People who walk in and out of the shade want sunglasses that they needn't take off. A fashion label wants flip-up sunglasses for them: a round, polished, pale gold metal frame with clear lenses, and in front of each a silver-mirrored sun lens that lifts independently of the other. The look is old-fashioned, with a little ornament on the temples, which fold for a case.

A fingertip lifts the sun lens, and it must stay at any angle while the wearer walks. An optician must be able to adjust the fit on the nose, tighten the hinges with stock spectacle screws, and replace the clear lenses with others edged to the trade's 120° V bevel. The glasses meet sweat and sun cream daily.

The label sells 100,000 a year. The maker is a spectacle-frame shop. Its wire benders take plain wire only, and its moulds can't core a long, thin bore.

| Need | Target or limit |
|---|---|
| Factory cost | €6 or less |
| Mass | 50 g or less |
| Width over everything | 150 mm or less |
| Lens diameter | 45 mm or more |
| Temple length, along it from its hinge | 130 to 165 mm |
| Sun lens travel | 90° or more, to a firm stop |
| Finger force at the sun lens's lower edge | 0.2 to 0.6 N |
| Push on the lower edge of a raised sun lens | 2 N, no lasting bend |
| Sideways spread of a temple at the ear | 1.4 N, no lasting bend |
| Lens edge held in the frame | 0.3 mm deep or more, all round |
| Sun lens | passes 8 to 18% of visible light, blocks UV to 400 nm |
| Nickel release to skin | within the legal limit |

## Design

**What a finger and a wide head do to the frame**

I start with 50 mm lenses, 74 mm between centres, and a temple that reaches the ear about 101 mm behind its hinge. Two loads then set the metal:

- A finger pushes a raised sun lens against its stop. With the hinge just above the rim, the lever is 54.2 mm, so 2 N × 54.2 = 108 N·mm.
- A head spreads the temples. At the bridge, 1.4 N × 107.6 mm = 151 N·mm about a vertical line.

Most joints will be brazed, and brazing softens nickel silver to a yield of about 170 MPa. That is the figure to stay under.

**The main choices**

| Choice | Alternative | Why the alternative loses |
|---|---|---|
| Friction pivot for the sun lens | Sprung cam that clicks | Holds only at its notches; adds a spring and cam per side to a €6 article |
| Split ring round the sun lens, with a screwed lock | Closed ring, into which the lens snaps | Saves two lock halves and a screw per side, but needs a low front lip, which holds the lens by only 0.2 mm |
| Flat plate bridge | One bent wire | 151 N·mm at 170 MPa needs 2.1 mm wire with no margin, held by two small end joints |
| Nickel silver frame | Titanium | Lighter, but dearer and brazed under inert gas; 50 g is met without it |

**Holding a lens up without a spring**

Each sun lens hangs from a hinge 2.1 mm above the rims. Its knuckle has a 1.2 mm eye with a 0.2 mm nylon washer on each side, in a 1.6 mm slot. The screw draws the fork's ears onto the washers, so no metal rubs on metal there.

Lens and rim weigh about 7 g, with their centre 28 mm from the axis: 0.07 N × 28 = 2 N·mm. I set the friction to 20 N·mm, ten times that. The finger then needs 20 / 54.2 = 0.37 N, or 0.41 N with the lens level, where its weight adds most. With a friction coefficient near 0.25, the screw must pull about 37 N.

At 100° the knuckle's heel lies flat on the floor of the slot. It reaches 1.4 mm from the axis, so a 2 N push presses it down with about 108 / 1.4 = 77 N. Closed, a lug 0.7 mm thick meets the fixed rim and keeps the two rims that far apart.

**Keeping four lenses in their rims**

The clear lens must come out, so the fixed rim is split at its outer side and closed by a screw. Its groove fits the trade's 120° V bevel and is 0.03 mm smaller than the lens. The lock halves meet metal to metal, so sizes set the nip on the lens, and the screw's tightness doesn't.

A closed ring for the sun lens needs a front lip 0.15 mm lower than the rear one to let the lens snap in, which leaves only 0.2 mm of hold there, against the 0.3 mm asked. I also estimate 0.2 to 0.25% strain in such a ring, where wire softened by brazing springs back from only about 0.14%. So the flip rim is split and screwed shut in a V like the fixed one, with both lips at full height. Its lock sits 8° below the lens centre, clear of the end piece.

A 2 N push on the raised lens leaves each side of the flip rim about 1 N × 22 = 22 N·mm to carry at the lock's height. The lock's faces are 2.3 mm wide, so its screw keeps them shut if it pulls 22 / 1.15 = 19 N or more, which is less than the flip screw's 37 N. Shut, the rim bends as a closed ring does, for which I estimate 130 MPa.

All four lenses share one shape.

**Where the temple's twist goes**

A spread temple twists the fixed rim at its split with about 147 N·mm. One end of 1.4 × 2.7 mm wire taking it all would see about 114 MPa of shear before the groove is counted, which is past yield (170 / √3 = 98 MPa). So the lock halves shut in a 120° V whose ridge runs front to back, and both ends share the twist. To keep the V shut under its half, 74 N·mm, the screw must pull 74 / (1.15 × tan 30°) = 111 N if friction doesn't help, so its tightening torque must be set for that. The flip rim bears no temple and is 2.2 mm deep.

The end piece is 1.4 × 3.4 mm strip: 150 N·mm / 1.11 mm³ = 135 MPa at its bend. The bridge is 1.2 mm thick and about 4.25 mm tall at its narrowest: 151 / 1.02 = 148 MPa. At 1.0 mm it would reach 213 MPa and bend.

**From the hinge to the ear**

The temple's end butts against the end piece, which is the open stop. Behind its flat front comes a coil, purely ornament, on the shank of a ferrule. A 1.3 mm core carries on into the tip. At the ferrule it bends at 1.4 N × 66 mm = 92 N·mm, or 92 / 0.216 = 426 MPa, so it must be hard spring steel. It is brazed in seconds to stay hard.

The nose pads rock on their screws, and soft 1 mm wire arms let an optician set them.

**Pieces and how they are made**

| Piece | Material | Process and what it asks |
|---|---|---|
| Rims | Nickel silver | Flat wire wound to a hoop, then grooved, as the benders take plain wire only; one section all round |
| Bridge | Nickel silver | Blanked; one thickness |
| Pad stems | Stainless steel 316 | Blanked; one thickness |
| Forks, knuckles, locks, pad boxes | Nickel silver | Cut from drawn profile, slotted, drilled; one section along the profile |
| End pieces, pad arms, coils | Nickel silver | Bent or wound from plain wire |
| Ferrules | Nickel silver | Cold headed; steps along one axis |
| Temple fronts | Stainless steel 316 | Metal injection moulded: eye, taper and collar in one piece |
| Cores | Spring steel 301 | CNC wire bending |
| Lenses | Polycarbonate | Moulded blanks, hard coated, edged; the mirror coating is done outside |
| Tips | PA6 | Moulded round the bent core, which avoids a long cored bore |
| Nose pads | Soft PVC | Moulded round their stems |

Bought: M1.4 × 0.3 screws for hinges and locks, M1 × 0.25 for the pads, all with nylon locking patches, and the nylon washers. The tapped hinge ears are 1.2 mm thick, which gives four turns.

**All heat before any plastic**

1. Braze the bridge, fixed rims, locks, end pieces, forks, pad arms and boxes into the front. Each lock goes on screwed together with a plain screw, and with stop-off in its V.
2. Braze each knuckle and lock to its flip rim, the lock screwed together in the same way.
3. Braze the coil, ferrule, temple front and core together.
4. Polish, plate and lacquer the three groups; mould the tips on.
5. Fit the clear lenses and shut the locks.
6. Fit the sun lenses and shut their locks, press in the washers, hang the flip rims and set their friction.
7. Screw on the pads and temples, and true the frame.

**Check against the brief**

| Target | Verdict |
|---|---|
| Cost €6 | Not costed, and needs quotes before release; served by the friction pivot, one lens shape and nickel silver, but locks on the flip rims add to it |
| Mass 50 g | Met: about 45 g |
| Width 150 mm | Met: 135 mm |
| Lens 45 mm | Met: 50 mm |
| Temple 130 to 165 mm | Met: 148 mm |
| Travel 90° to a stop | Met: 100° |
| Finger force 0.2 to 0.6 N | To be tested: 0.37 to 0.41 N, if the screw is set right |
| 2 N on a raised lens | To be tested: estimate 130 MPa in the flip rim with its lock shut, against 170 |
| 1.4 N at the ear | To be tested: 148 MPa in the bridge, 135 in the end piece; the grooved rim is the doubt: its shear must be worked out with the groove cut, and the rim made deeper if that passes 98 MPa |
| Lens held 0.3 mm | Met: 0.35 mm in all four rims |
| Light and UV | To be tested on tinted, mirrored lenses |
| Nickel release | To be tested; gold plate and clear lacquer cover the frame, and the pad stems, which stay bare, are 316 stainless steel, as bare nickel silver would shed nickel into sweat |
| Daily sweat and sun cream | Not shown: lacquer, PVC pads and the lens edges, bare of hard coat and squeezed by the rims, have to be soaked in both |

Weak spots that stay open:

- A 5 N flick would bend a flip rim, by the same estimate. If the label wants it to survive one, the rim needs a heavier section.
- With its lock screw loose, a flip rim would bend under 2 N, as one side then takes the whole push. A flipping test must show that the nylon patch keeps it tight.
- A 152 mm head is estimated to bring the fixed rims to 155 MPa, so wider heads need the end pieces bent to fit.
- The flip screw has little spring in reserve and needs tightening as the washers wear. If wear tests drop the finger force below 0.2 N too soon, it needs a spring washer.
- Set down with both sun lenses up, the glasses tip forward. Heavier tips would cure that, if the label asks for it.
- One temple folds 86.8°; the second stops sooner, on the first. The case must leave room for both.

design.py (build123d, millimetres) builds the pieces and their assembly, and ends with product, the parts list, where each made piece names the folder of its shop programs. Its other words: bodies: what moves as one, the first standing still; joins: how the copies of a body hold; joints: a tree, each at 0 in the pose drawn; stops: copies that meet at the end of a range; order: each copy with the way it comes from, and how far; show: about six seconds of the product at work; yearly: how many are made in a year; spec: the ratings, loads, sizes and flows of such a product.

FILE: design.py
"""Round metal flip-up sunglasses. Left and right are the wearer's: the left side lies toward +x."""

from math import acos, atan2, cos, degrees, hypot, radians, sin, sqrt, tan

from build123d import *


LEFT, RIGHT = SIDES = 1, -1

# Lenses and rims
LENS_D = 50
LENS_T, LENS_CURVE = 1.4, 500  # base 1 meniscus
BEVEL, RIDGE, GROOVE = 120, 0.4, 0.35  # standard spectacle V bevel, land on its ridge, how deep it lies in the rim
NIP = 0.03  # the groove of each rim, when locked, is so much smaller than its lens
RIM_T, EDGE_R = 1.4, 0.2  # rim wire: radial, corner radius
FIXED_W, FLIP_W = 2.7, 2.2  # front to back; the fixed rim also bears the twist of its temple
RIM_GAP = 0.7  # between the fixed rim and the closed flip rim
RIM_SPLIT = 0.3  # between a rim's ends when its lock is shut: too wide for braze to run in
EYE_X, WRAP = 37, 3.5  # centre of a lens from the middle; each rim turns back by this angle
RIM_IN = LENS_D / 2 - GROOVE
RIM_MID, RIM_OUT = RIM_IN + RIM_T / 2, RIM_IN + RIM_T

# Bridge: half of its outline, from the middle and above the lens centres
BRIDGE_T, BRIDGE_Y, BRIDGE_CORNER = 1.2, -0.3, 0.5
CROWN, SHOULDER, HORN = (0, 25.3), (13, 23.7), (24, 23.4)
KEY_TOP, KEY_START, KEY_SIDE, CUSP = (0, 20.8), (8.3, 20.4), (12.2, 16.2), (8.1, 12.1)
SHIN, TOE = (8.7, 7.5), (10.1, 2.8)

# Spectacle screws M1.4 x 0.3 and M1 x 0.25: thread, pitch, head diameter, head height
SCREW, CLEAR_D = (1.4, 0.3, 2.3, 0.5), 1.5
LOCK_SCREW, PAD_SCREW, PAD_CLEAR_D = (1.4, 0.3, 2, 0.5), (1, 0.25, 1.6, 0.4), 1.1

# Both kinds of hinge: an eye between a tapped ear and a thinner one, which the screw draws in to set the friction
BARREL_R, PLAY = 1.4, 0.1
TAPPED_T, SLOT_W, EAR_T = 1.2, 1.6, 0.8
HINGE_THREAD = 1.5  # at the screw's tip; the eye turns on plain shank
SWEEP_R = BARREL_R + 2 * PLAY
HEAD_Z, HINGE_W = SLOT_W / 2 + EAR_T, TAPPED_T + SLOT_W + EAR_T

# Flip hinge, about its axis
FLIP_RISE = 2.1  # height of the axis above the rims
FOOT_L, FOOT_H, FOOT_W, NECK_AT = FLIP_W + RIM_GAP / 2, 1, 2.8, 150
LUG_H, CHEEK_SLOPE = 1.3, -25  # the knuckle's lug between the rims; the floor of its cheeks
LIP_X, LIP_T, LIP_H = 2.4, 0.5, 1.8
FLIP, HEEL_L = 100, 1.4  # raised so far, the knuckle's heel lies flat on the floor of the slot
WASHER_T, SPIGOT_D, SPIGOT_L = 0.2, 1.8, 0.5  # a nylon top-hat washer in each side of the eye
KNUCKLE_T, KNUCKLE_HOLE = SLOT_W - 2 * WASHER_T, SPIGOT_D - 0.05

# Rim lock, behind the end piece: its halves shut face to face in a V, which shares the temple's twist between both ends of the rim
LOCK_R, LOCK_UPPER, LOCK_LOWER, LOCK_V, LOCK_SCREW_L = 1.15, 1.6, 1.8, 120, 3.2
LOCK_FREE = 0.3  # between the lower half and the end piece: too wide for braze to run in
LOCK_OUT, LOCK_KEY = LOCK_R + LOCK_FREE, LOCK_R / tan(radians(LOCK_V / 2))
FLIP_LOCK_AT = 8  # degrees below the lens centre: the flip rim's lock stays clear of the end piece

# End piece and temple hinge
STRIP_T, STRIP_H, STRIP_R, END_BEND = 1.4, 3.4, 1.2, 86
END_FOOT, END_LEG = 0.9, 4  # the foot ends short of both rims
END_RISE, TILT = 1.2, 2  # the end piece lies above the lens centre, and the temple runs down from there
SPLIT_Z = STRIP_H / 2 - LOCK_UPPER  # the upper lock is flush with the top of the end piece
FORK_L, FORK_AT, EYE_AT, FOLD = 2.2, 205, 140, 86.8  # foot of the fork, where the necks leave the barrels, travel
EYE_T = SLOT_W - 0.03  # the screw takes up this play

# Temple, along it from the hinge axis
FLAT_L, FLAT_T, FLAT_H, SEAM = 7.6, 2.2, 2.9, 0.2
COLLAR_L, COLLAR_D, COLLAR_ROUND = 4.4, 3.3, 2.4
COIL_D, COIL_WIRE, COIL_PITCH, COIL_TURNS = 3.1, 0.9, 1, 15
FERRULE_L = 6.5
SHANK_IN, SOCKET_L, BRAZE_GAP = 2, 2.2, 0.05  # the ferrule's shank in the collar
CORE_D, SOCKET_D, CORE_IN, CORE_TAIL = 1.3, 1.4, 4.2, 29  # the core and its socket in the ferrule
COIL_L = COIL_TURNS * COIL_PITCH + COIL_WIRE
SEAT_D = COIL_D - COIL_WIRE - BRAZE_GAP
OUTER_X = SWEEP_R + STRIP_T
TEMPLE_X, COIL_Y = OUTER_X - COLLAR_D / 2, FLAT_L + COLLAR_L
TIP_Y = COIL_Y + COIL_L + FERRULE_L

# Tip: straight, a long bow, straight, the bend at the ear, and the tail to the paddle's centre
TIP_D, TIP_EDGE, PADDLE_D, PADDLE_L = 2.8, 1.35, 6, 15
TIP_RUN, TIP_REACH, TAIL = 13, 14.5, 34
BOW, BOW_R, EAR, EAR_R = 9, 250, 41, 14
TIP_ROLL = 28  # the plane of the bends leans in toward the head
TIP_MOVES = [TIP_RUN, (BOW, BOW_R), TIP_REACH, (EAR, EAR_R)]
CORE_MOVES = [CORE_IN + TIP_RUN, *TIP_MOVES[1:], CORE_TAIL]

# Nose pad, box and arm
ARM_D, ARM_R, ARM_FOOT, ARM_UP, ARM_DOWN = 1, 1.1, 1.8, 1.6, 3.4
ARM_AT, ARM_LEAN, ARM_BACK, PAD_SPLAY = 7, 26, 28, 35  # degrees: below the lens centre, in, back, turned to the nose
ARM_MOVES = [ARM_FOOT, (ARM_BACK, ARM_R), ARM_UP, (180, ARM_R), ARM_DOWN]
PAD_L, PAD_W, PAD_T, PAD_EDGE, PAD_BACK = 12, 6.5, 1.8, 0.8, 1.2
BOX_SLOT, BOX_T, BOX_H, BOX_BACK, BOX_FRONT = 0.9, 0.8, 2.2, 1.2, 1
STEM_T, STEM_W, STEM_HOLE, STEM_L, STEM_FOOT = 0.6, 2.2, 1.2, 1.6, (0.8, 5)
BOX_W = BOX_SLOT + 2 * BOX_T
PAD_ROCK = degrees(atan2(BOX_H / 2, BOX_FRONT) - acos(PAD_BACK / hypot(BOX_H / 2, BOX_FRONT)))  # each way, until the pad meets the box


def wire_path(moves, start=0):
    """A path from (0, start) along +Y: a number goes straight on, (angle, radius) bends toward +X."""
    with BuildLine() as path:
        last = Line((0, start), (0, start + moves[0]))
        for move in moves[1:]:
            if isinstance(move, tuple):
                last = JernArc(last @ 1, last % 1, move[1], -move[0])
            else:
                last = Line(last @ 1, last @ 1 + (last % 1) * move)
    return path.wire()


def bent_wire(path, d, coiled=False):
    with BuildPart() as wire:
        with BuildSketch(Plane(path @ 0, z_dir=path % 0)):
            Circle(d / 2)
        sweep(path=path, is_frenet=coiled)
    return wire.part


def on_barrel(angle):
    return Vector(BARREL_R, 0).rotate(Axis.Z, angle)


def rim(width):
    """Split at +X, where its lock shuts it."""
    gap, root = degrees(RIM_SPLIT / RIM_MID), (LENS_D - NIP) / 2
    mouth = RIDGE / 2 + (GROOVE - NIP / 2) * tan(radians(BEVEL / 2))
    with BuildPart() as hoop:
        with BuildSketch(Plane.XZ.rotated((0, 0, gap / 2))):
            with Locations((RIM_MID, 0)):
                RectangleRounded(RIM_T, width, EDGE_R)
            Polygon((RIM_IN, -mouth), (root, -RIDGE / 2), (root, RIDGE / 2), (RIM_IN, mouth), align=None, mode=Mode.SUBTRACT)
        revolve(axis=Axis.Z, revolution_arc=360 - gap)
    return hoop.part


def make_fixed_rim():
    return rim(FIXED_W)


def make_flip_rim():
    return rim(FLIP_W)


def meniscus(d):
    """Convex toward +Z; at the rim it lies evenly about z = 0."""
    def height(r):
        return sqrt(LENS_CURVE**2 - r**2) - sqrt(LENS_CURVE**2 - RIM_IN**2)

    with BuildPart() as blank:
        with BuildSketch(Plane.XZ):
            with BuildLine():
                front, back = (RadiusArc((0, z + height(0)), (d / 2, z + height(d / 2)), LENS_CURVE) for z in (LENS_T / 2, -LENS_T / 2))
                for end in (0, 1):
                    Line(front @ end, back @ end)
            make_face()
        revolve(axis=Axis.Z)
    return blank.part


def make_lens():
    """The blank, edged to its bevel."""
    flank_r = LENS_D / 2 - (LENS_T - RIDGE / 2) / tan(radians(BEVEL / 2))
    with BuildPart() as lens:
        add(meniscus(LENS_D + 1))
        with BuildSketch(Plane.XZ):
            Polygon((0, -LENS_T), (flank_r, -LENS_T), (LENS_D / 2, -RIDGE / 2), (LENS_D / 2, RIDGE / 2), (flank_r, LENS_T), (0, LENS_T), align=None)
        revolve(axis=Axis.Z, mode=Mode.INTERSECT)
    return lens.part


def make_bridge():
    """Flat in XY, its front face up. Each leg follows its rim."""
    seat_x = EYE_X + BRIDGE_Y * tan(radians(WRAP))
    horn_seat = (HORN[0], sqrt(RIM_OUT**2 - (seat_x - HORN[0]) ** 2))
    toe_seat = (seat_x - sqrt(RIM_OUT**2 - TOE[1] ** 2), TOE[1])
    with BuildPart() as bridge:
        with BuildSketch() as outline:
            with BuildLine():
                crown = TangentArc(CROWN, SHOULDER, tangent=(1, 0))
                TangentArc(SHOULDER, HORN, tangent=crown % 1)
                Line(HORN, horn_seat)
                RadiusArc(horn_seat, toe_seat, -RIM_OUT)
                Line(toe_seat, TOE)
                ThreePointArc(TOE, SHIN, CUSP)
                arch = TangentArc(KEY_TOP, KEY_START, tangent=(1, 0))
                cheek = TangentArc(KEY_START, KEY_SIDE, tangent=arch % 1)
                TangentArc(KEY_SIDE, CUSP, tangent=cheek % 1)
                Line(KEY_TOP, CROWN)
            make_face()
            fillet([outline.vertices().sort_by_distance(p)[0] for p in (HORN, TOE, CUSP)], BRIDGE_CORNER)
            mirror(about=Plane.YZ)
        extrude(amount=BRIDGE_T, dir=(0, 0, -1))
    return bridge.part


def fork(section, side):
    """A length of profile along Z, slotted from +Y, with clearance in the ear toward side * Z and thread in the other."""
    with BuildPart() as ears:
        with BuildSketch(Plane.XY.offset(side * HEAD_Z)):
            add(section)
        extrude(amount=HINGE_W, dir=(0, 0, -side))
        with Locations((0, -SWEEP_R)):
            Box(2 * HINGE_W, HINGE_W, SLOT_W, align=(Align.CENTER, Align.MIN, Align.CENTER), mode=Mode.SUBTRACT)
        Hole(SCREW[0] / 2)
        with Locations((0, 0, side * HEAD_Z)):
            Cylinder(CLEAR_D / 2, 2 * HEAD_Z, mode=Mode.SUBTRACT)
    return ears.part


def flip_fork_section():
    """About the axis, with X to the rear and Y up."""
    with BuildSketch() as section:
        Circle(BARREL_R)
        with Locations((RIM_GAP / 2, -FLIP_RISE)):
            Rectangle(LIP_X, FOOT_H, align=Align.MIN)
            Rectangle(BARREL_R - RIM_GAP / 2, FLIP_RISE, align=Align.MIN)
        with Locations((LIP_X, -FLIP_RISE)):
            RectangleRounded(LIP_T, LIP_H, EDGE_R, align=Align.MIN)
    return section.sketch


def make_flip_fork(side):
    """The tapped ear is toward the nose."""
    return fork(flip_fork_section(), side)


def knuckle_section():
    """About the axis, as the fork. The lug meets the fixed rim as the lower stop; the heel is the upper one."""
    with BuildSketch() as section:
        Circle(BARREL_R)
        Polygon((0, 0), on_barrel(NECK_AT), (-FOOT_L, FOOT_H - FLIP_RISE), (0, -FLIP_RISE), align=None)
        with Locations((-FOOT_L, -FLIP_RISE)):
            Rectangle(FOOT_L, FOOT_H, align=Align.MIN)
        Rectangle(RIM_GAP, FLIP_RISE + LUG_H, align=(Align.CENTER, Align.MAX))
        with Locations(Rot(0, 0, FLIP)):
            Polygon((0, 0), (0, -SWEEP_R), (HEEL_L, -SWEEP_R), on_barrel(0), align=None)
    return section.sketch


def make_knuckle():
    """Foot and lug are brazed to the top of the flip rim."""
    with BuildPart() as knuckle:
        extrude(knuckle_section(), FOOT_W / 2, both=True)
        # cheeks, which leave the eye
        with BuildSketch(Plane.XY.offset(KNUCKLE_T / 2), Plane.XY.offset(-KNUCKLE_T / 2 - FOOT_W)):
            with Locations(Rot(0, 0, CHEEK_SLOPE) * Pos(0, -SWEEP_R)):
                Rectangle(2 * HINGE_W, 2 * HINGE_W, align=(Align.CENTER, Align.MIN))
        extrude(amount=FOOT_W, mode=Mode.SUBTRACT)
        Hole(KNUCKLE_HOLE / 2)
    return knuckle.part


def lock_section(free):
    """About the screw. The flat at -X is brazed to the rim; the other sides stand back from the end piece by free."""
    with BuildSketch() as plan:
        with Locations((-LOCK_R, 0)):
            Rectangle(LOCK_R + LOCK_OUT - free, 2 * (LOCK_OUT - free), align=(Align.MIN, Align.CENTER))
        fillet(plan.vertices().group_by(Axis.X)[-1], STRIP_R - free)
    return plan.sketch


def lock_half(section, height, hole):
    """From the V, which meets the rim's split at z = 0, up or down to height."""
    reach = 2 * LOCK_R
    with BuildPart() as half:
        extrude(section, LOCK_SCREW_L, both=True)
        with BuildSketch(Plane.XZ):
            Polygon((-reach, LOCK_KEY), (0, -LOCK_KEY), (reach, LOCK_KEY), (reach, height), (-reach, height), align=None)
        extrude(amount=reach, both=True, mode=Mode.INTERSECT)
        Hole(hole / 2)
    return half.part


def make_upper_lock():
    return lock_half(lock_section(0), LOCK_UPPER, LOCK_SCREW[0])


def make_lower_lock():
    return lock_half(lock_section(LOCK_FREE), -LOCK_LOWER, CLEAR_D)


def make_flip_lock():
    """The flip rim's upper half, as slim as the lower one, which both rims share."""
    return lock_half(lock_section(LOCK_FREE), LOCK_UPPER, LOCK_SCREW[0])


def make_end_piece():
    """About the centre of its bend: the foot runs toward -X, to the rim, and the leg to the rear."""
    middle = STRIP_R + STRIP_T / 2
    with BuildPart() as end:
        with BuildSketch():
            with BuildLine():
                foot = Line((-END_FOOT, -middle), (0, -middle))
                bend = JernArc(foot @ 1, foot % 1, middle, END_BEND)
                Line(bend @ 1, bend @ 1 + (bend % 1) * END_LEG)
            trace(line_width=STRIP_T)
        extrude(amount=STRIP_H / 2, both=True)
    return end.part


def temple_fork_section():
    """About the axis, with X outward and Y to the rear."""
    with BuildSketch() as section:
        Circle(BARREL_R)
        Polygon((SWEEP_R, 0), (0, 0), on_barrel(FORK_AT), (0, -FORK_L), (SWEEP_R, -FORK_L), align=None)
    return section.sketch


def make_temple_fork(side):
    """As fitted, the tapped ear is the lower one."""
    return fork(temple_fork_section(), side)


def make_temple_front():
    """About the hinge axis Z. The face at y = 0 butts against the end piece."""
    with BuildPart() as front:
        with BuildSketch():
            Polygon((SWEEP_R, 0), (OUTER_X, 0), (OUTER_X, FLAT_L), (OUTER_X - FLAT_T, FLAT_L), (SWEEP_R, BARREL_R), align=None)
        extrude(amount=STRIP_H / 2, both=True)
        with BuildSketch(Plane.YZ):
            Polygon((0, -STRIP_H / 2), (FLAT_L, -FLAT_H / 2), (FLAT_L, FLAT_H / 2), (0, STRIP_H / 2), align=None)
        extrude(amount=OUTER_X, mode=Mode.INTERSECT)
        # eye
        with BuildSketch():
            Circle(BARREL_R)
            Polygon((0, 0), (OUTER_X, 0), (OUTER_X, FORK_L), (SWEEP_R / 2, FORK_L), on_barrel(EYE_AT), align=None)
        extrude(amount=EYE_T / 2, both=True)
        Hole(CLEAR_D / 2)
        # seam, then the collar in front of the coil
        with BuildSketch(Plane.XZ.offset(-FLAT_L)), Locations((OUTER_X - FLAT_T / 2, 0)):
            RectangleRounded(FLAT_T - 2 * SEAM, FLAT_H - 2 * SEAM, EDGE_R)
        extrude(amount=-SEAM)
        with BuildSketch(Plane.XZ.offset(-FLAT_L - SEAM)), Locations((OUTER_X - FLAT_T / 2, 0)):
            RectangleRounded(FLAT_T, FLAT_H, 2 * EDGE_R)
        with BuildSketch(Plane.XZ.offset(COLLAR_ROUND - COIL_Y)) as collar, Locations((TEMPLE_X, 0)):
            RectangleRounded(COLLAR_D, COLLAR_D, COLLAR_D / 2 - EDGE_R)
        loft()
        extrude(collar.sketch, amount=-COLLAR_ROUND)
        with Locations(Plane((TEMPLE_X, COIL_Y, 0), z_dir=(0, 1, 0))):
            Hole((SEAT_D + BRAZE_GAP) / 2, SOCKET_L)
    return front.part


def make_ferrule():
    """Along Z from the front end of the coil: the shank that carries it, and the head with a socket for the core."""
    top, socket = COIL_L + FERRULE_L, SOCKET_D / 2
    with BuildPart() as ferrule:
        with BuildSketch(Plane.XZ) as profile:
            Polygon((0, -SHANK_IN), (SEAT_D / 2, -SHANK_IN), (SEAT_D / 2, COIL_L), (COLLAR_D / 2, COIL_L),
                    (COLLAR_D / 2, top), (socket, top), (socket, top - CORE_IN), (0, top - CORE_IN), align=None)
            fillet(profile.vertices().group_by(Axis.X)[-1], EDGE_R)
        revolve(axis=Axis.Z)
    return ferrule.part


def make_coil():
    return bent_wire(Helix(COIL_PITCH, COIL_TURNS * COIL_PITCH, COIL_D / 2, center=(0, 0, COIL_WIRE / 2)), COIL_WIRE, coiled=True)


def make_core():
    return bent_wire(wire_path(CORE_MOVES, -CORE_IN), CORE_D)


def make_tip():
    # Moulded round the bent core, which pins centre in the mould, rather than pushed on straight and then bent
    shank, core = wire_path([*TIP_MOVES, TAIL - PADDLE_L]), make_core()
    spread = 2 * degrees(atan2((PADDLE_D - TIP_D) / 2, PADDLE_L))
    with BuildSketch() as paddle:
        with BuildLine():
            end = CenterArc((0, PADDLE_L), PADDLE_D / 2, -spread, 180 + 2 * spread)
            mirror(TangentArc((TIP_D / 2, 0), end @ 0, tangent=(0, 1)), about=Plane.YZ)
            Line((-TIP_D / 2, 0), (TIP_D / 2, 0))
        make_face()
    with BuildPart() as tip:
        with BuildSketch():
            trace(shank, TIP_D)
            with Locations(Location(shank @ 1, -BOW - EAR)):
                add(paddle.sketch)
        extrude(amount=TIP_D / 2, both=True)
        fillet([e for e in tip.edges().filter_by(Plane.XY) if e.center().Y > PLAY], TIP_EDGE)
        add(core, mode=Mode.SUBTRACT)
    return tip.part


def make_pad_arm():
    return bent_wire(wire_path(ARM_MOVES, -ARM_FOOT / 2), ARM_D)


def make_pad_box():
    """A channel that opens toward +X, about the screw's axis Z. The wall at -Z is tapped."""
    with BuildPart() as box:
        with BuildSketch(Plane.XZ):
            with Locations((BOX_FRONT, 0)):
                Rectangle(BOX_FRONT + BOX_BACK + BOX_T, BOX_W, align=(Align.MAX, Align.CENTER))
            Rectangle(2 * BOX_BACK, BOX_SLOT, mode=Mode.SUBTRACT)
        extrude(amount=BOX_H / 2, both=True)
        Hole(PAD_SCREW[0] / 2)
        with Locations((0, 0, BOX_W / 2)):
            Hole(PAD_CLEAR_D / 2, BOX_T)
    return box.part


def make_pad_stem():
    with BuildPart() as stem:
        with BuildSketch():
            Circle(STEM_W / 2)
            Rectangle(STEM_L, STEM_W, align=(Align.MIN, Align.CENTER))
            with Locations((STEM_L, 0)):
                RectangleRounded(*STEM_FOOT, STEM_T / 2, align=(Align.MIN, Align.CENTER))
            Circle(STEM_HOLE / 2, mode=Mode.SUBTRACT)
        extrude(amount=STEM_T / 2, both=True)
    return stem.part


def make_nose_pad():
    with BuildPart() as pad:
        with BuildSketch(Plane.YZ.offset(PAD_BACK)):
            Ellipse(PAD_L / 2, PAD_W / 2)
        extrude(amount=PAD_T)
        fillet(pad.edges().filter_by(Plane.YZ), PAD_EDGE)
        add(make_pad_stem(), mode=Mode.SUBTRACT)
    return pad.part


def make_screw(size, length):
    d, _, head_d, head_h = size
    with BuildPart() as screw:
        Cylinder(head_d / 2, head_h, align=(Align.CENTER, Align.CENTER, Align.MIN))
        fillet(screw.edges().sort_by(Axis.Z)[-1], head_h / 2)
        Cylinder(d / 2, length, align=(Align.CENTER, Align.CENTER, Align.MAX))
        with BuildSketch(Plane.XY.offset(head_h)):
            for angle in (0, 90):
                Rectangle(d, d / 4, rotation=angle)
        extrude(amount=-head_h * 2 / 3, mode=Mode.SUBTRACT)
    return screw.part


def make_washer():
    """The flange stands on z = 0, and the spigot points to -Z."""
    with BuildPart() as washer:
        Cylinder(BARREL_R, WASHER_T, align=(Align.CENTER, Align.CENTER, Align.MIN))
        chamfer(washer.edges().sort_by(Axis.Z)[-1], WASHER_T / 2)
        Cylinder(SPIGOT_D / 2, SPIGOT_L, align=(Align.CENTER, Align.CENTER, Align.MAX))
        Hole(SCREW[0] / 2)
    return washer.part


# Places, with the front upright about the point between the lenses
def over(side):
    """Turns the right-hand copy over, so that its X points outward too."""
    return Rot(0, 90 - 90 * side, 0)


def eye_at(side):
    return Pos(side * EYE_X, 0, 0) * Rot(0, 0, side * WRAP)


def fixed_rim_at(side):
    return eye_at(side) * over(side) * Pos(0, FIXED_W / 2, 0) * Rot(90, 0, side * degrees(atan2(END_RISE + SPLIT_Z, RIM_MID)))


def flip_rim_at(side):
    return eye_at(side) * over(side) * Pos(0, -RIM_GAP - FLIP_W / 2, 0) * Rot(90, 0, -side * FLIP_LOCK_AT)


def flip_at(side):
    return eye_at(side) * Pos(0, -RIM_GAP / 2, RIM_OUT + FLIP_RISE) * Plane.YZ.location


def lock_at(side, z):
    return eye_at(side) * Pos(side * (RIM_OUT + LOCK_R), EDGE_R + LOCK_OUT, END_RISE) * Rot(-TILT, 0, 90 - 90 * side) * Pos(0, 0, z)


def flip_lock_at(side):
    seat = Pos(side * (RIM_OUT + LOCK_R), -RIM_GAP - FLIP_W / 2, 0)
    return eye_at(side) * Rot(0, side * FLIP_LOCK_AT, 0) * seat * Rot(0, 0, 90 - 90 * side)

def end_at(side):
    return lock_at(side, 0) * Rot(90 - 90 * side, 0, 0) * Pos(LOCK_OUT - STRIP_R, STRIP_R - LOCK_OUT, 0)


def hinge_at(side):
    return end_at(side) * Rot(0, 0, END_BEND - 90) * Pos(STRIP_R - SWEEP_R, END_LEG, 0)


def coil_at(side):
    return hinge_at(side) * Pos(TEMPLE_X, COIL_Y, 0) * Rot(-90, 0, 0)


def tip_at(side):
    return hinge_at(side) * Pos(TEMPLE_X, TIP_Y, 0) * Rot(0, side * (90 + TIP_ROLL), 0)


def arm_at(side):
    foot = Pos(-side * RIM_MID * cos(radians(ARM_AT)), FIXED_W + ARM_D / 2, -RIM_MID * sin(radians(ARM_AT)))
    return eye_at(side) * foot * Rot(0, -side * ARM_LEAN, 0) * Plane.YZ.location

def box_at(side):
    """The back of the box's tapped wall lies along the arm's last leg, clear of the thread."""
    leg = Location(wire_path(ARM_MOVES, -ARM_FOOT / 2) @ 1, -ARM_BACK) * Pos(0, BOX_H / 2, 0)
    turned = Rot(0, 90, 90 - 90 * side) * Rot(0, -PAD_SPLAY, 0)
    return arm_at(side) * leg * turned * Pos(BOX_BACK, 0, (BOX_W + ARM_D) / 2)


def pad_at(side):
    return box_at(side) * Rot(0, 0, -side * PAD_ROCK)


PADDLE = (tip_at(LEFT) * Pos(wire_path([*TIP_MOVES, TAIL]) @ 1)).position
PADDLE_LOW = PADDLE.Z - TIP_EDGE - (PADDLE_D / 2 - TIP_EDGE) * cos(radians(TIP_ROLL))
SOLE_Y = EDGE_R - RIM_GAP - FLIP_W
POSE = Rot(degrees(atan2(-RIM_OUT - PADDLE_LOW, PADDLE.Y - SOLE_Y)), 0, 0) * Pos(0, -SOLE_Y, RIM_OUT)


def pair(piece, place):
    return [POSE * place(side) * piece for side in SIDES]


if __name__ == "__main__":
    lens, washer = make_lens(), make_washer()
    assembly = Compound(children=[
        POSE * Pos(0, BRIDGE_Y, 0) * Rot(90, 0, 0) * make_bridge(),  # Bridge-1
        *pair(make_fixed_rim(), fixed_rim_at),  # Fixed rim
        *pair(lens, fixed_rim_at),  # Clear lens
        *pair(make_upper_lock(), lambda s: lock_at(s, SPLIT_Z)),  # Upper lock
        *pair(make_lower_lock(), lambda s: lock_at(s, SPLIT_Z)),  # Lower lock
        *pair(make_lower_lock(), flip_lock_at),  # Lower lock
        *pair(make_screw(LOCK_SCREW, LOCK_SCREW_L), lambda s: lock_at(s, SPLIT_Z - LOCK_LOWER) * Rot(180, 0, 0)),  # Lock screw
        *pair(make_screw(LOCK_SCREW, LOCK_SCREW_L), lambda s: flip_lock_at(s) * Pos(0, 0, -LOCK_LOWER) * Rot(180, 0, 0)),  # Lock screw
        *pair(make_end_piece(), end_at),  # End piece
        POSE * flip_at(LEFT) * make_flip_fork(LEFT),  # Left flip fork-1
        POSE * flip_at(RIGHT) * make_flip_fork(RIGHT),  # Right flip fork-1
        *pair(make_knuckle(), flip_at),  # Knuckle
        *pair(washer, lambda s: flip_at(s) * over(s) * Pos(0, 0, KNUCKLE_T / 2)),  # Flip washer
        *pair(washer, lambda s: flip_at(s) * over(-s) * Pos(0, 0, KNUCKLE_T / 2)),  # Flip washer
        *pair(make_screw(SCREW, HINGE_W), lambda s: flip_at(s) * over(s) * Pos(0, 0, HEAD_Z)),  # Flip screw
        *pair(make_flip_rim(), flip_rim_at),  # Flip rim
        *pair(make_flip_lock(), flip_lock_at),  # Flip lock
        *pair(lens, flip_rim_at),  # Sun lens
        POSE * hinge_at(LEFT) * make_temple_fork(LEFT),  # Left temple fork-1
        POSE * hinge_at(RIGHT) * make_temple_fork(RIGHT),  # Right temple fork-1
        *pair(make_screw(SCREW, HINGE_W), lambda s: hinge_at(s) * over(s) * Pos(0, 0, HEAD_Z)),  # Temple screw
        *pair(make_temple_front(), hinge_at),  # Temple front
        *pair(make_ferrule(), coil_at),  # Ferrule
        *pair(make_coil(), coil_at),  # Coil
        *pair(make_core(), tip_at),  # Core
        *pair(make_tip(), tip_at),  # Tip
        *pair(make_pad_arm(), arm_at),  # Pad arm
        *pair(make_pad_box(), box_at),  # Pad box
        *pair(make_pad_stem(), pad_at),  # Pad stem
        *pair(make_nose_pad(), pad_at),  # Nose pad
        *pair(make_screw(PAD_SCREW, BOX_W), lambda s: box_at(s) * Pos(0, 0, BOX_W / 2)),  # Pad screw
    ])


def point(place):
    return list((POSE * place).position)


def way(place, x=0, y=0, z=0):
    return list((POSE * place * Pos(x, y, z)).position - (POSE * place).position)


def made(material, finish, *names):
    return {name: {"folder": name.lower().replace(" ", "_"), "material": material, "finish": finish} for name in names}


def bought_screw(size, length, threaded):
    thread = {"male": True, "d": size[0], "pitch": size[1], "from": [0, 0, threaded - length], "to": [0, 0, -length]}
    return {"bought": f"spectacle screw M{size[0]} x {length:g}, cross recess, with nylon locking patch", "material": "stainless steel 304", "finish": GOLD, "threads": [thread]}


GOLD = "#efd9bf gold"
bodies, joins, joints, stops = {"front": ["Bridge-1"]}, [], [], []
brazing, groups, fitting = [{"put": ["Bridge-1"]}], [], []
for n, side, hand in ((1, LEFT, "Left"), (2, RIGHT, "Right")):
    def copies(*names):
        return [name if "-" in name or name.startswith("@") else f"{name}-{n}" for name in names]

    def put(name, direction=None, travel=10):
        return {"put": copies(name)} | ({"from": direction, "travel": travel} if direction else {})

    flip, temple, pad = (f"{hand.lower()} {body}" for body in ("flip", "temple", "pad"))
    flip_fork, temple_fork = f"{hand} flip fork-1", f"{hand} temple fork-1"
    outer_washer, inner_washer = f"Flip washer-{n}", f"Flip washer-{n + 2}"
    flip_lower, flip_lock_screw = f"Lower lock-{n + 2}", f"Lock screw-{n + 2}"
    eye, hinge, box = eye_at(side), hinge_at(side), box_at(side)
    bodies[flip] = copies("Flip rim", "Knuckle", "Flip lock", flip_lower, flip_lock_screw, outer_washer, inner_washer, "Sun lens")
    bodies[temple] = copies("Temple front", "Ferrule", "Coil", "Core", "Tip")
    bodies[pad] = copies("Pad stem", "Nose pad")
    # All are silver brazed, one joint at a time by induction and before plating; the core from a slug of filler in its socket, in seconds, so that it stays hard
    # The lock goes on as one, its halves screwed together, with stop-off in the V
    joins += [[*copies(*two), "solder"] for two in (
        ("Fixed rim", "Bridge-1"), ("Upper lock", "Fixed rim"), ("Lower lock", "Fixed rim"), ("End piece", "Upper lock"),
        (temple_fork, "End piece"), (flip_fork, "Fixed rim"), ("Pad arm", "Fixed rim"), ("Pad box", "Pad arm"),
        ("Knuckle", "Flip rim"), ("Flip lock", "Flip rim"), (flip_lower, "Flip rim"), ("Ferrule", "Temple front"), ("Coil", "Ferrule"), ("Core", "Ferrule"))]
    # Each split rim springs over its lens's bevel and is screwed shut
    joins += [[*copies("Clear lens", "Fixed rim"), "snap"], [*copies("Sun lens", "Flip rim"), "snap"],
              [*copies(outer_washer, "Knuckle"), "press"], [*copies(inner_washer, "Knuckle"), "press"],
              [*copies("Tip", "Core"), "overmould"], [*copies("Nose pad", "Pad stem"), "overmould"]]
    # The flip screw is set to 20 N mm at the hinge, which is about 37 N on the washers
    joints += [
        {"name": flip, "type": "hinge", "on": "front", "moves": flip, "at": point(flip_at(side)), "axis": way(eye, x=-1),
         "range": [0, FLIP], "holds_by": copies(outer_washer, flip_fork), "lifted": True},
        {"name": temple, "type": "hinge", "on": "front", "moves": temple, "at": point(hinge), "axis": way(hinge, z=1),
         "range": [0, FOLD], "holds_by": copies(temple_fork, "Temple front"), "lifted": True},
        # The pad hangs loose on its screw and rocks a little every way, until the nose sets it
        {"name": pad, "type": "hinge", "on": "front", "moves": pad, "at": point(box), "axis": way(box, z=side),
         "range": [0, 2 * PAD_ROCK], "holds_by": "load"}]
    stops += [{"joint": flip, "at": 0, "between": copies("Knuckle", "Fixed rim")}, {"joint": flip, "at": FLIP, "between": copies("Knuckle", flip_fork)}]
    stops += [{"joint": pad, "at": at, "between": copies("Nose pad", "Pad box")} for at in (0, 2 * PAD_ROCK)]
    # The end piece is bent to true the open temple; the temple that is folded second stops sooner, on the first
    stops += [{"joint": temple, "at": 0, "between": copies("Temple front", "End piece")},
              {"joint": temple, "at": FOLD, "between": [f"Tip-{n}", f"Fixed rim-{3 - n}"]}]
    outward, ahead, rear, up, along = way(eye, x=side), way(eye, y=-1), way(eye, y=1), way(eye, z=1), way(hinge, y=1)
    brazing += [put("Fixed rim", outward), put("Upper lock", outward), put("Lower lock", way(lock_at(side, 0), z=-1)), put("End piece", outward),
                put(temple_fork, up), put(flip_fork, up), put("Pad arm", rear), put("Pad box", way(box, z=1))]
    groups += [
        {"group": flip, "steps": [put("Flip rim"), put("Knuckle", up), put("Flip lock", outward), put(flip_lower, way(flip_lock_at(side), z=-1)),
                                  put("Sun lens", ahead), put(flip_lock_screw, way(flip_lock_at(side), z=-1)), put(outer_washer, outward), put(inner_washer, way(eye, x=-side))]},
        {"group": temple, "steps": [put("Ferrule"), put("Coil", way(hinge, y=-1), 25), put("Temple front", way(hinge, y=-1)), put("Core", along), put("Tip", along)]},
        {"group": pad, "steps": [put("Pad stem"), put("Nose pad", way(pad_at(side), x=1))]}]
    fitting += [put("Clear lens", ahead), put("Lock screw", way(lock_at(side, 0), z=-1)),
                put(f"@{flip}", ahead), put("Flip screw", outward),
                put(f"@{pad}", way(box, x=1), 4), put("Pad screw", way(box, z=1), 4),
                put(f"@{temple}", along), put("Temple screw", way(hinge, z=side))]

product = {
    "name": "Round flip-up sunglasses",
    "yearly": 100000,
    "pieces": {
        **made("nickel silver", GOLD, "Bridge", "Fixed rim", "Flip rim", "End piece", "Ferrule", "Coil", "Pad arm", "Pad box", "Upper lock", "Lower lock", "Flip lock",
               "Knuckle", "Left flip fork", "Right flip fork", "Left temple fork", "Right temple fork"),
        **made("stainless steel 316", GOLD, "Temple front"),
        **made("stainless spring steel 301", "stainless steel", "Core"),  # the temple hangs by it for plating, so it stays bare
        **made("stainless steel 316", "stainless steel", "Pad stem"),  # bare beside the nose, so not nickel silver
        "Sun lens": {"folder": "lens", "material": "PC", "finish": "#f0f0f4 silver"},  # grey UV400 resin, hard coated and mirrored in vacuum, passing 8 to 18%
        "Clear lens": {"folder": "lens", "material": "PC", "finish": "clear"},
        **made("PA6", "black plastic", "Tip"),
        **made("PVC", "clear", "Nose pad"),  # a soft, plasticised grade
        "Flip screw": bought_screw(SCREW, HINGE_W, HINGE_THREAD),
        "Temple screw": bought_screw(SCREW, HINGE_W, HINGE_THREAD),
        "Lock screw": bought_screw(LOCK_SCREW, LOCK_SCREW_L, LOCK_SCREW_L),
        "Pad screw": bought_screw(PAD_SCREW, BOX_W, BOX_W),
        "Flip washer": {"bought": f"nylon top-hat hinge washer {SCREW[0]} x {2 * BARREL_R} x {WASHER_T}", "material": "PA6", "finish": "white plastic"}},
    "bodies": bodies,
    "joins": joins,
    "joints": joints,
    "stops": stops,
    "order": brazing + groups + fitting,
    "show": [{"move": {"left flip": FLIP}, "seconds": 1}, {"move": {"right flip": FLIP}, "seconds": 1},
             {"move": {"left flip": 0, "right flip": 0}, "seconds": 1.2},
             {"move": {"left temple": FOLD}, "seconds": 0.9}, {"move": {"right temple": 70}, "seconds": 0.9},
             {"move": {"right temple": 0}, "seconds": 0.6}, {"move": {"left temple": 0}, "seconds": 0.6}],
    # A finger pushes a sun lens against its stop; the head spreads a temple
    "spec": {"size": [135, None, None], "grams": 45, "loads": [
        {"joint": "left flip", "newtons": 2},
        {"on": "Tip-1", "newtons": 1.4, "way": [1, 0, 0], "at": point(tip_at(LEFT) * Pos(wire_path(TIP_MOVES[:3]) @ 1))}]},
}
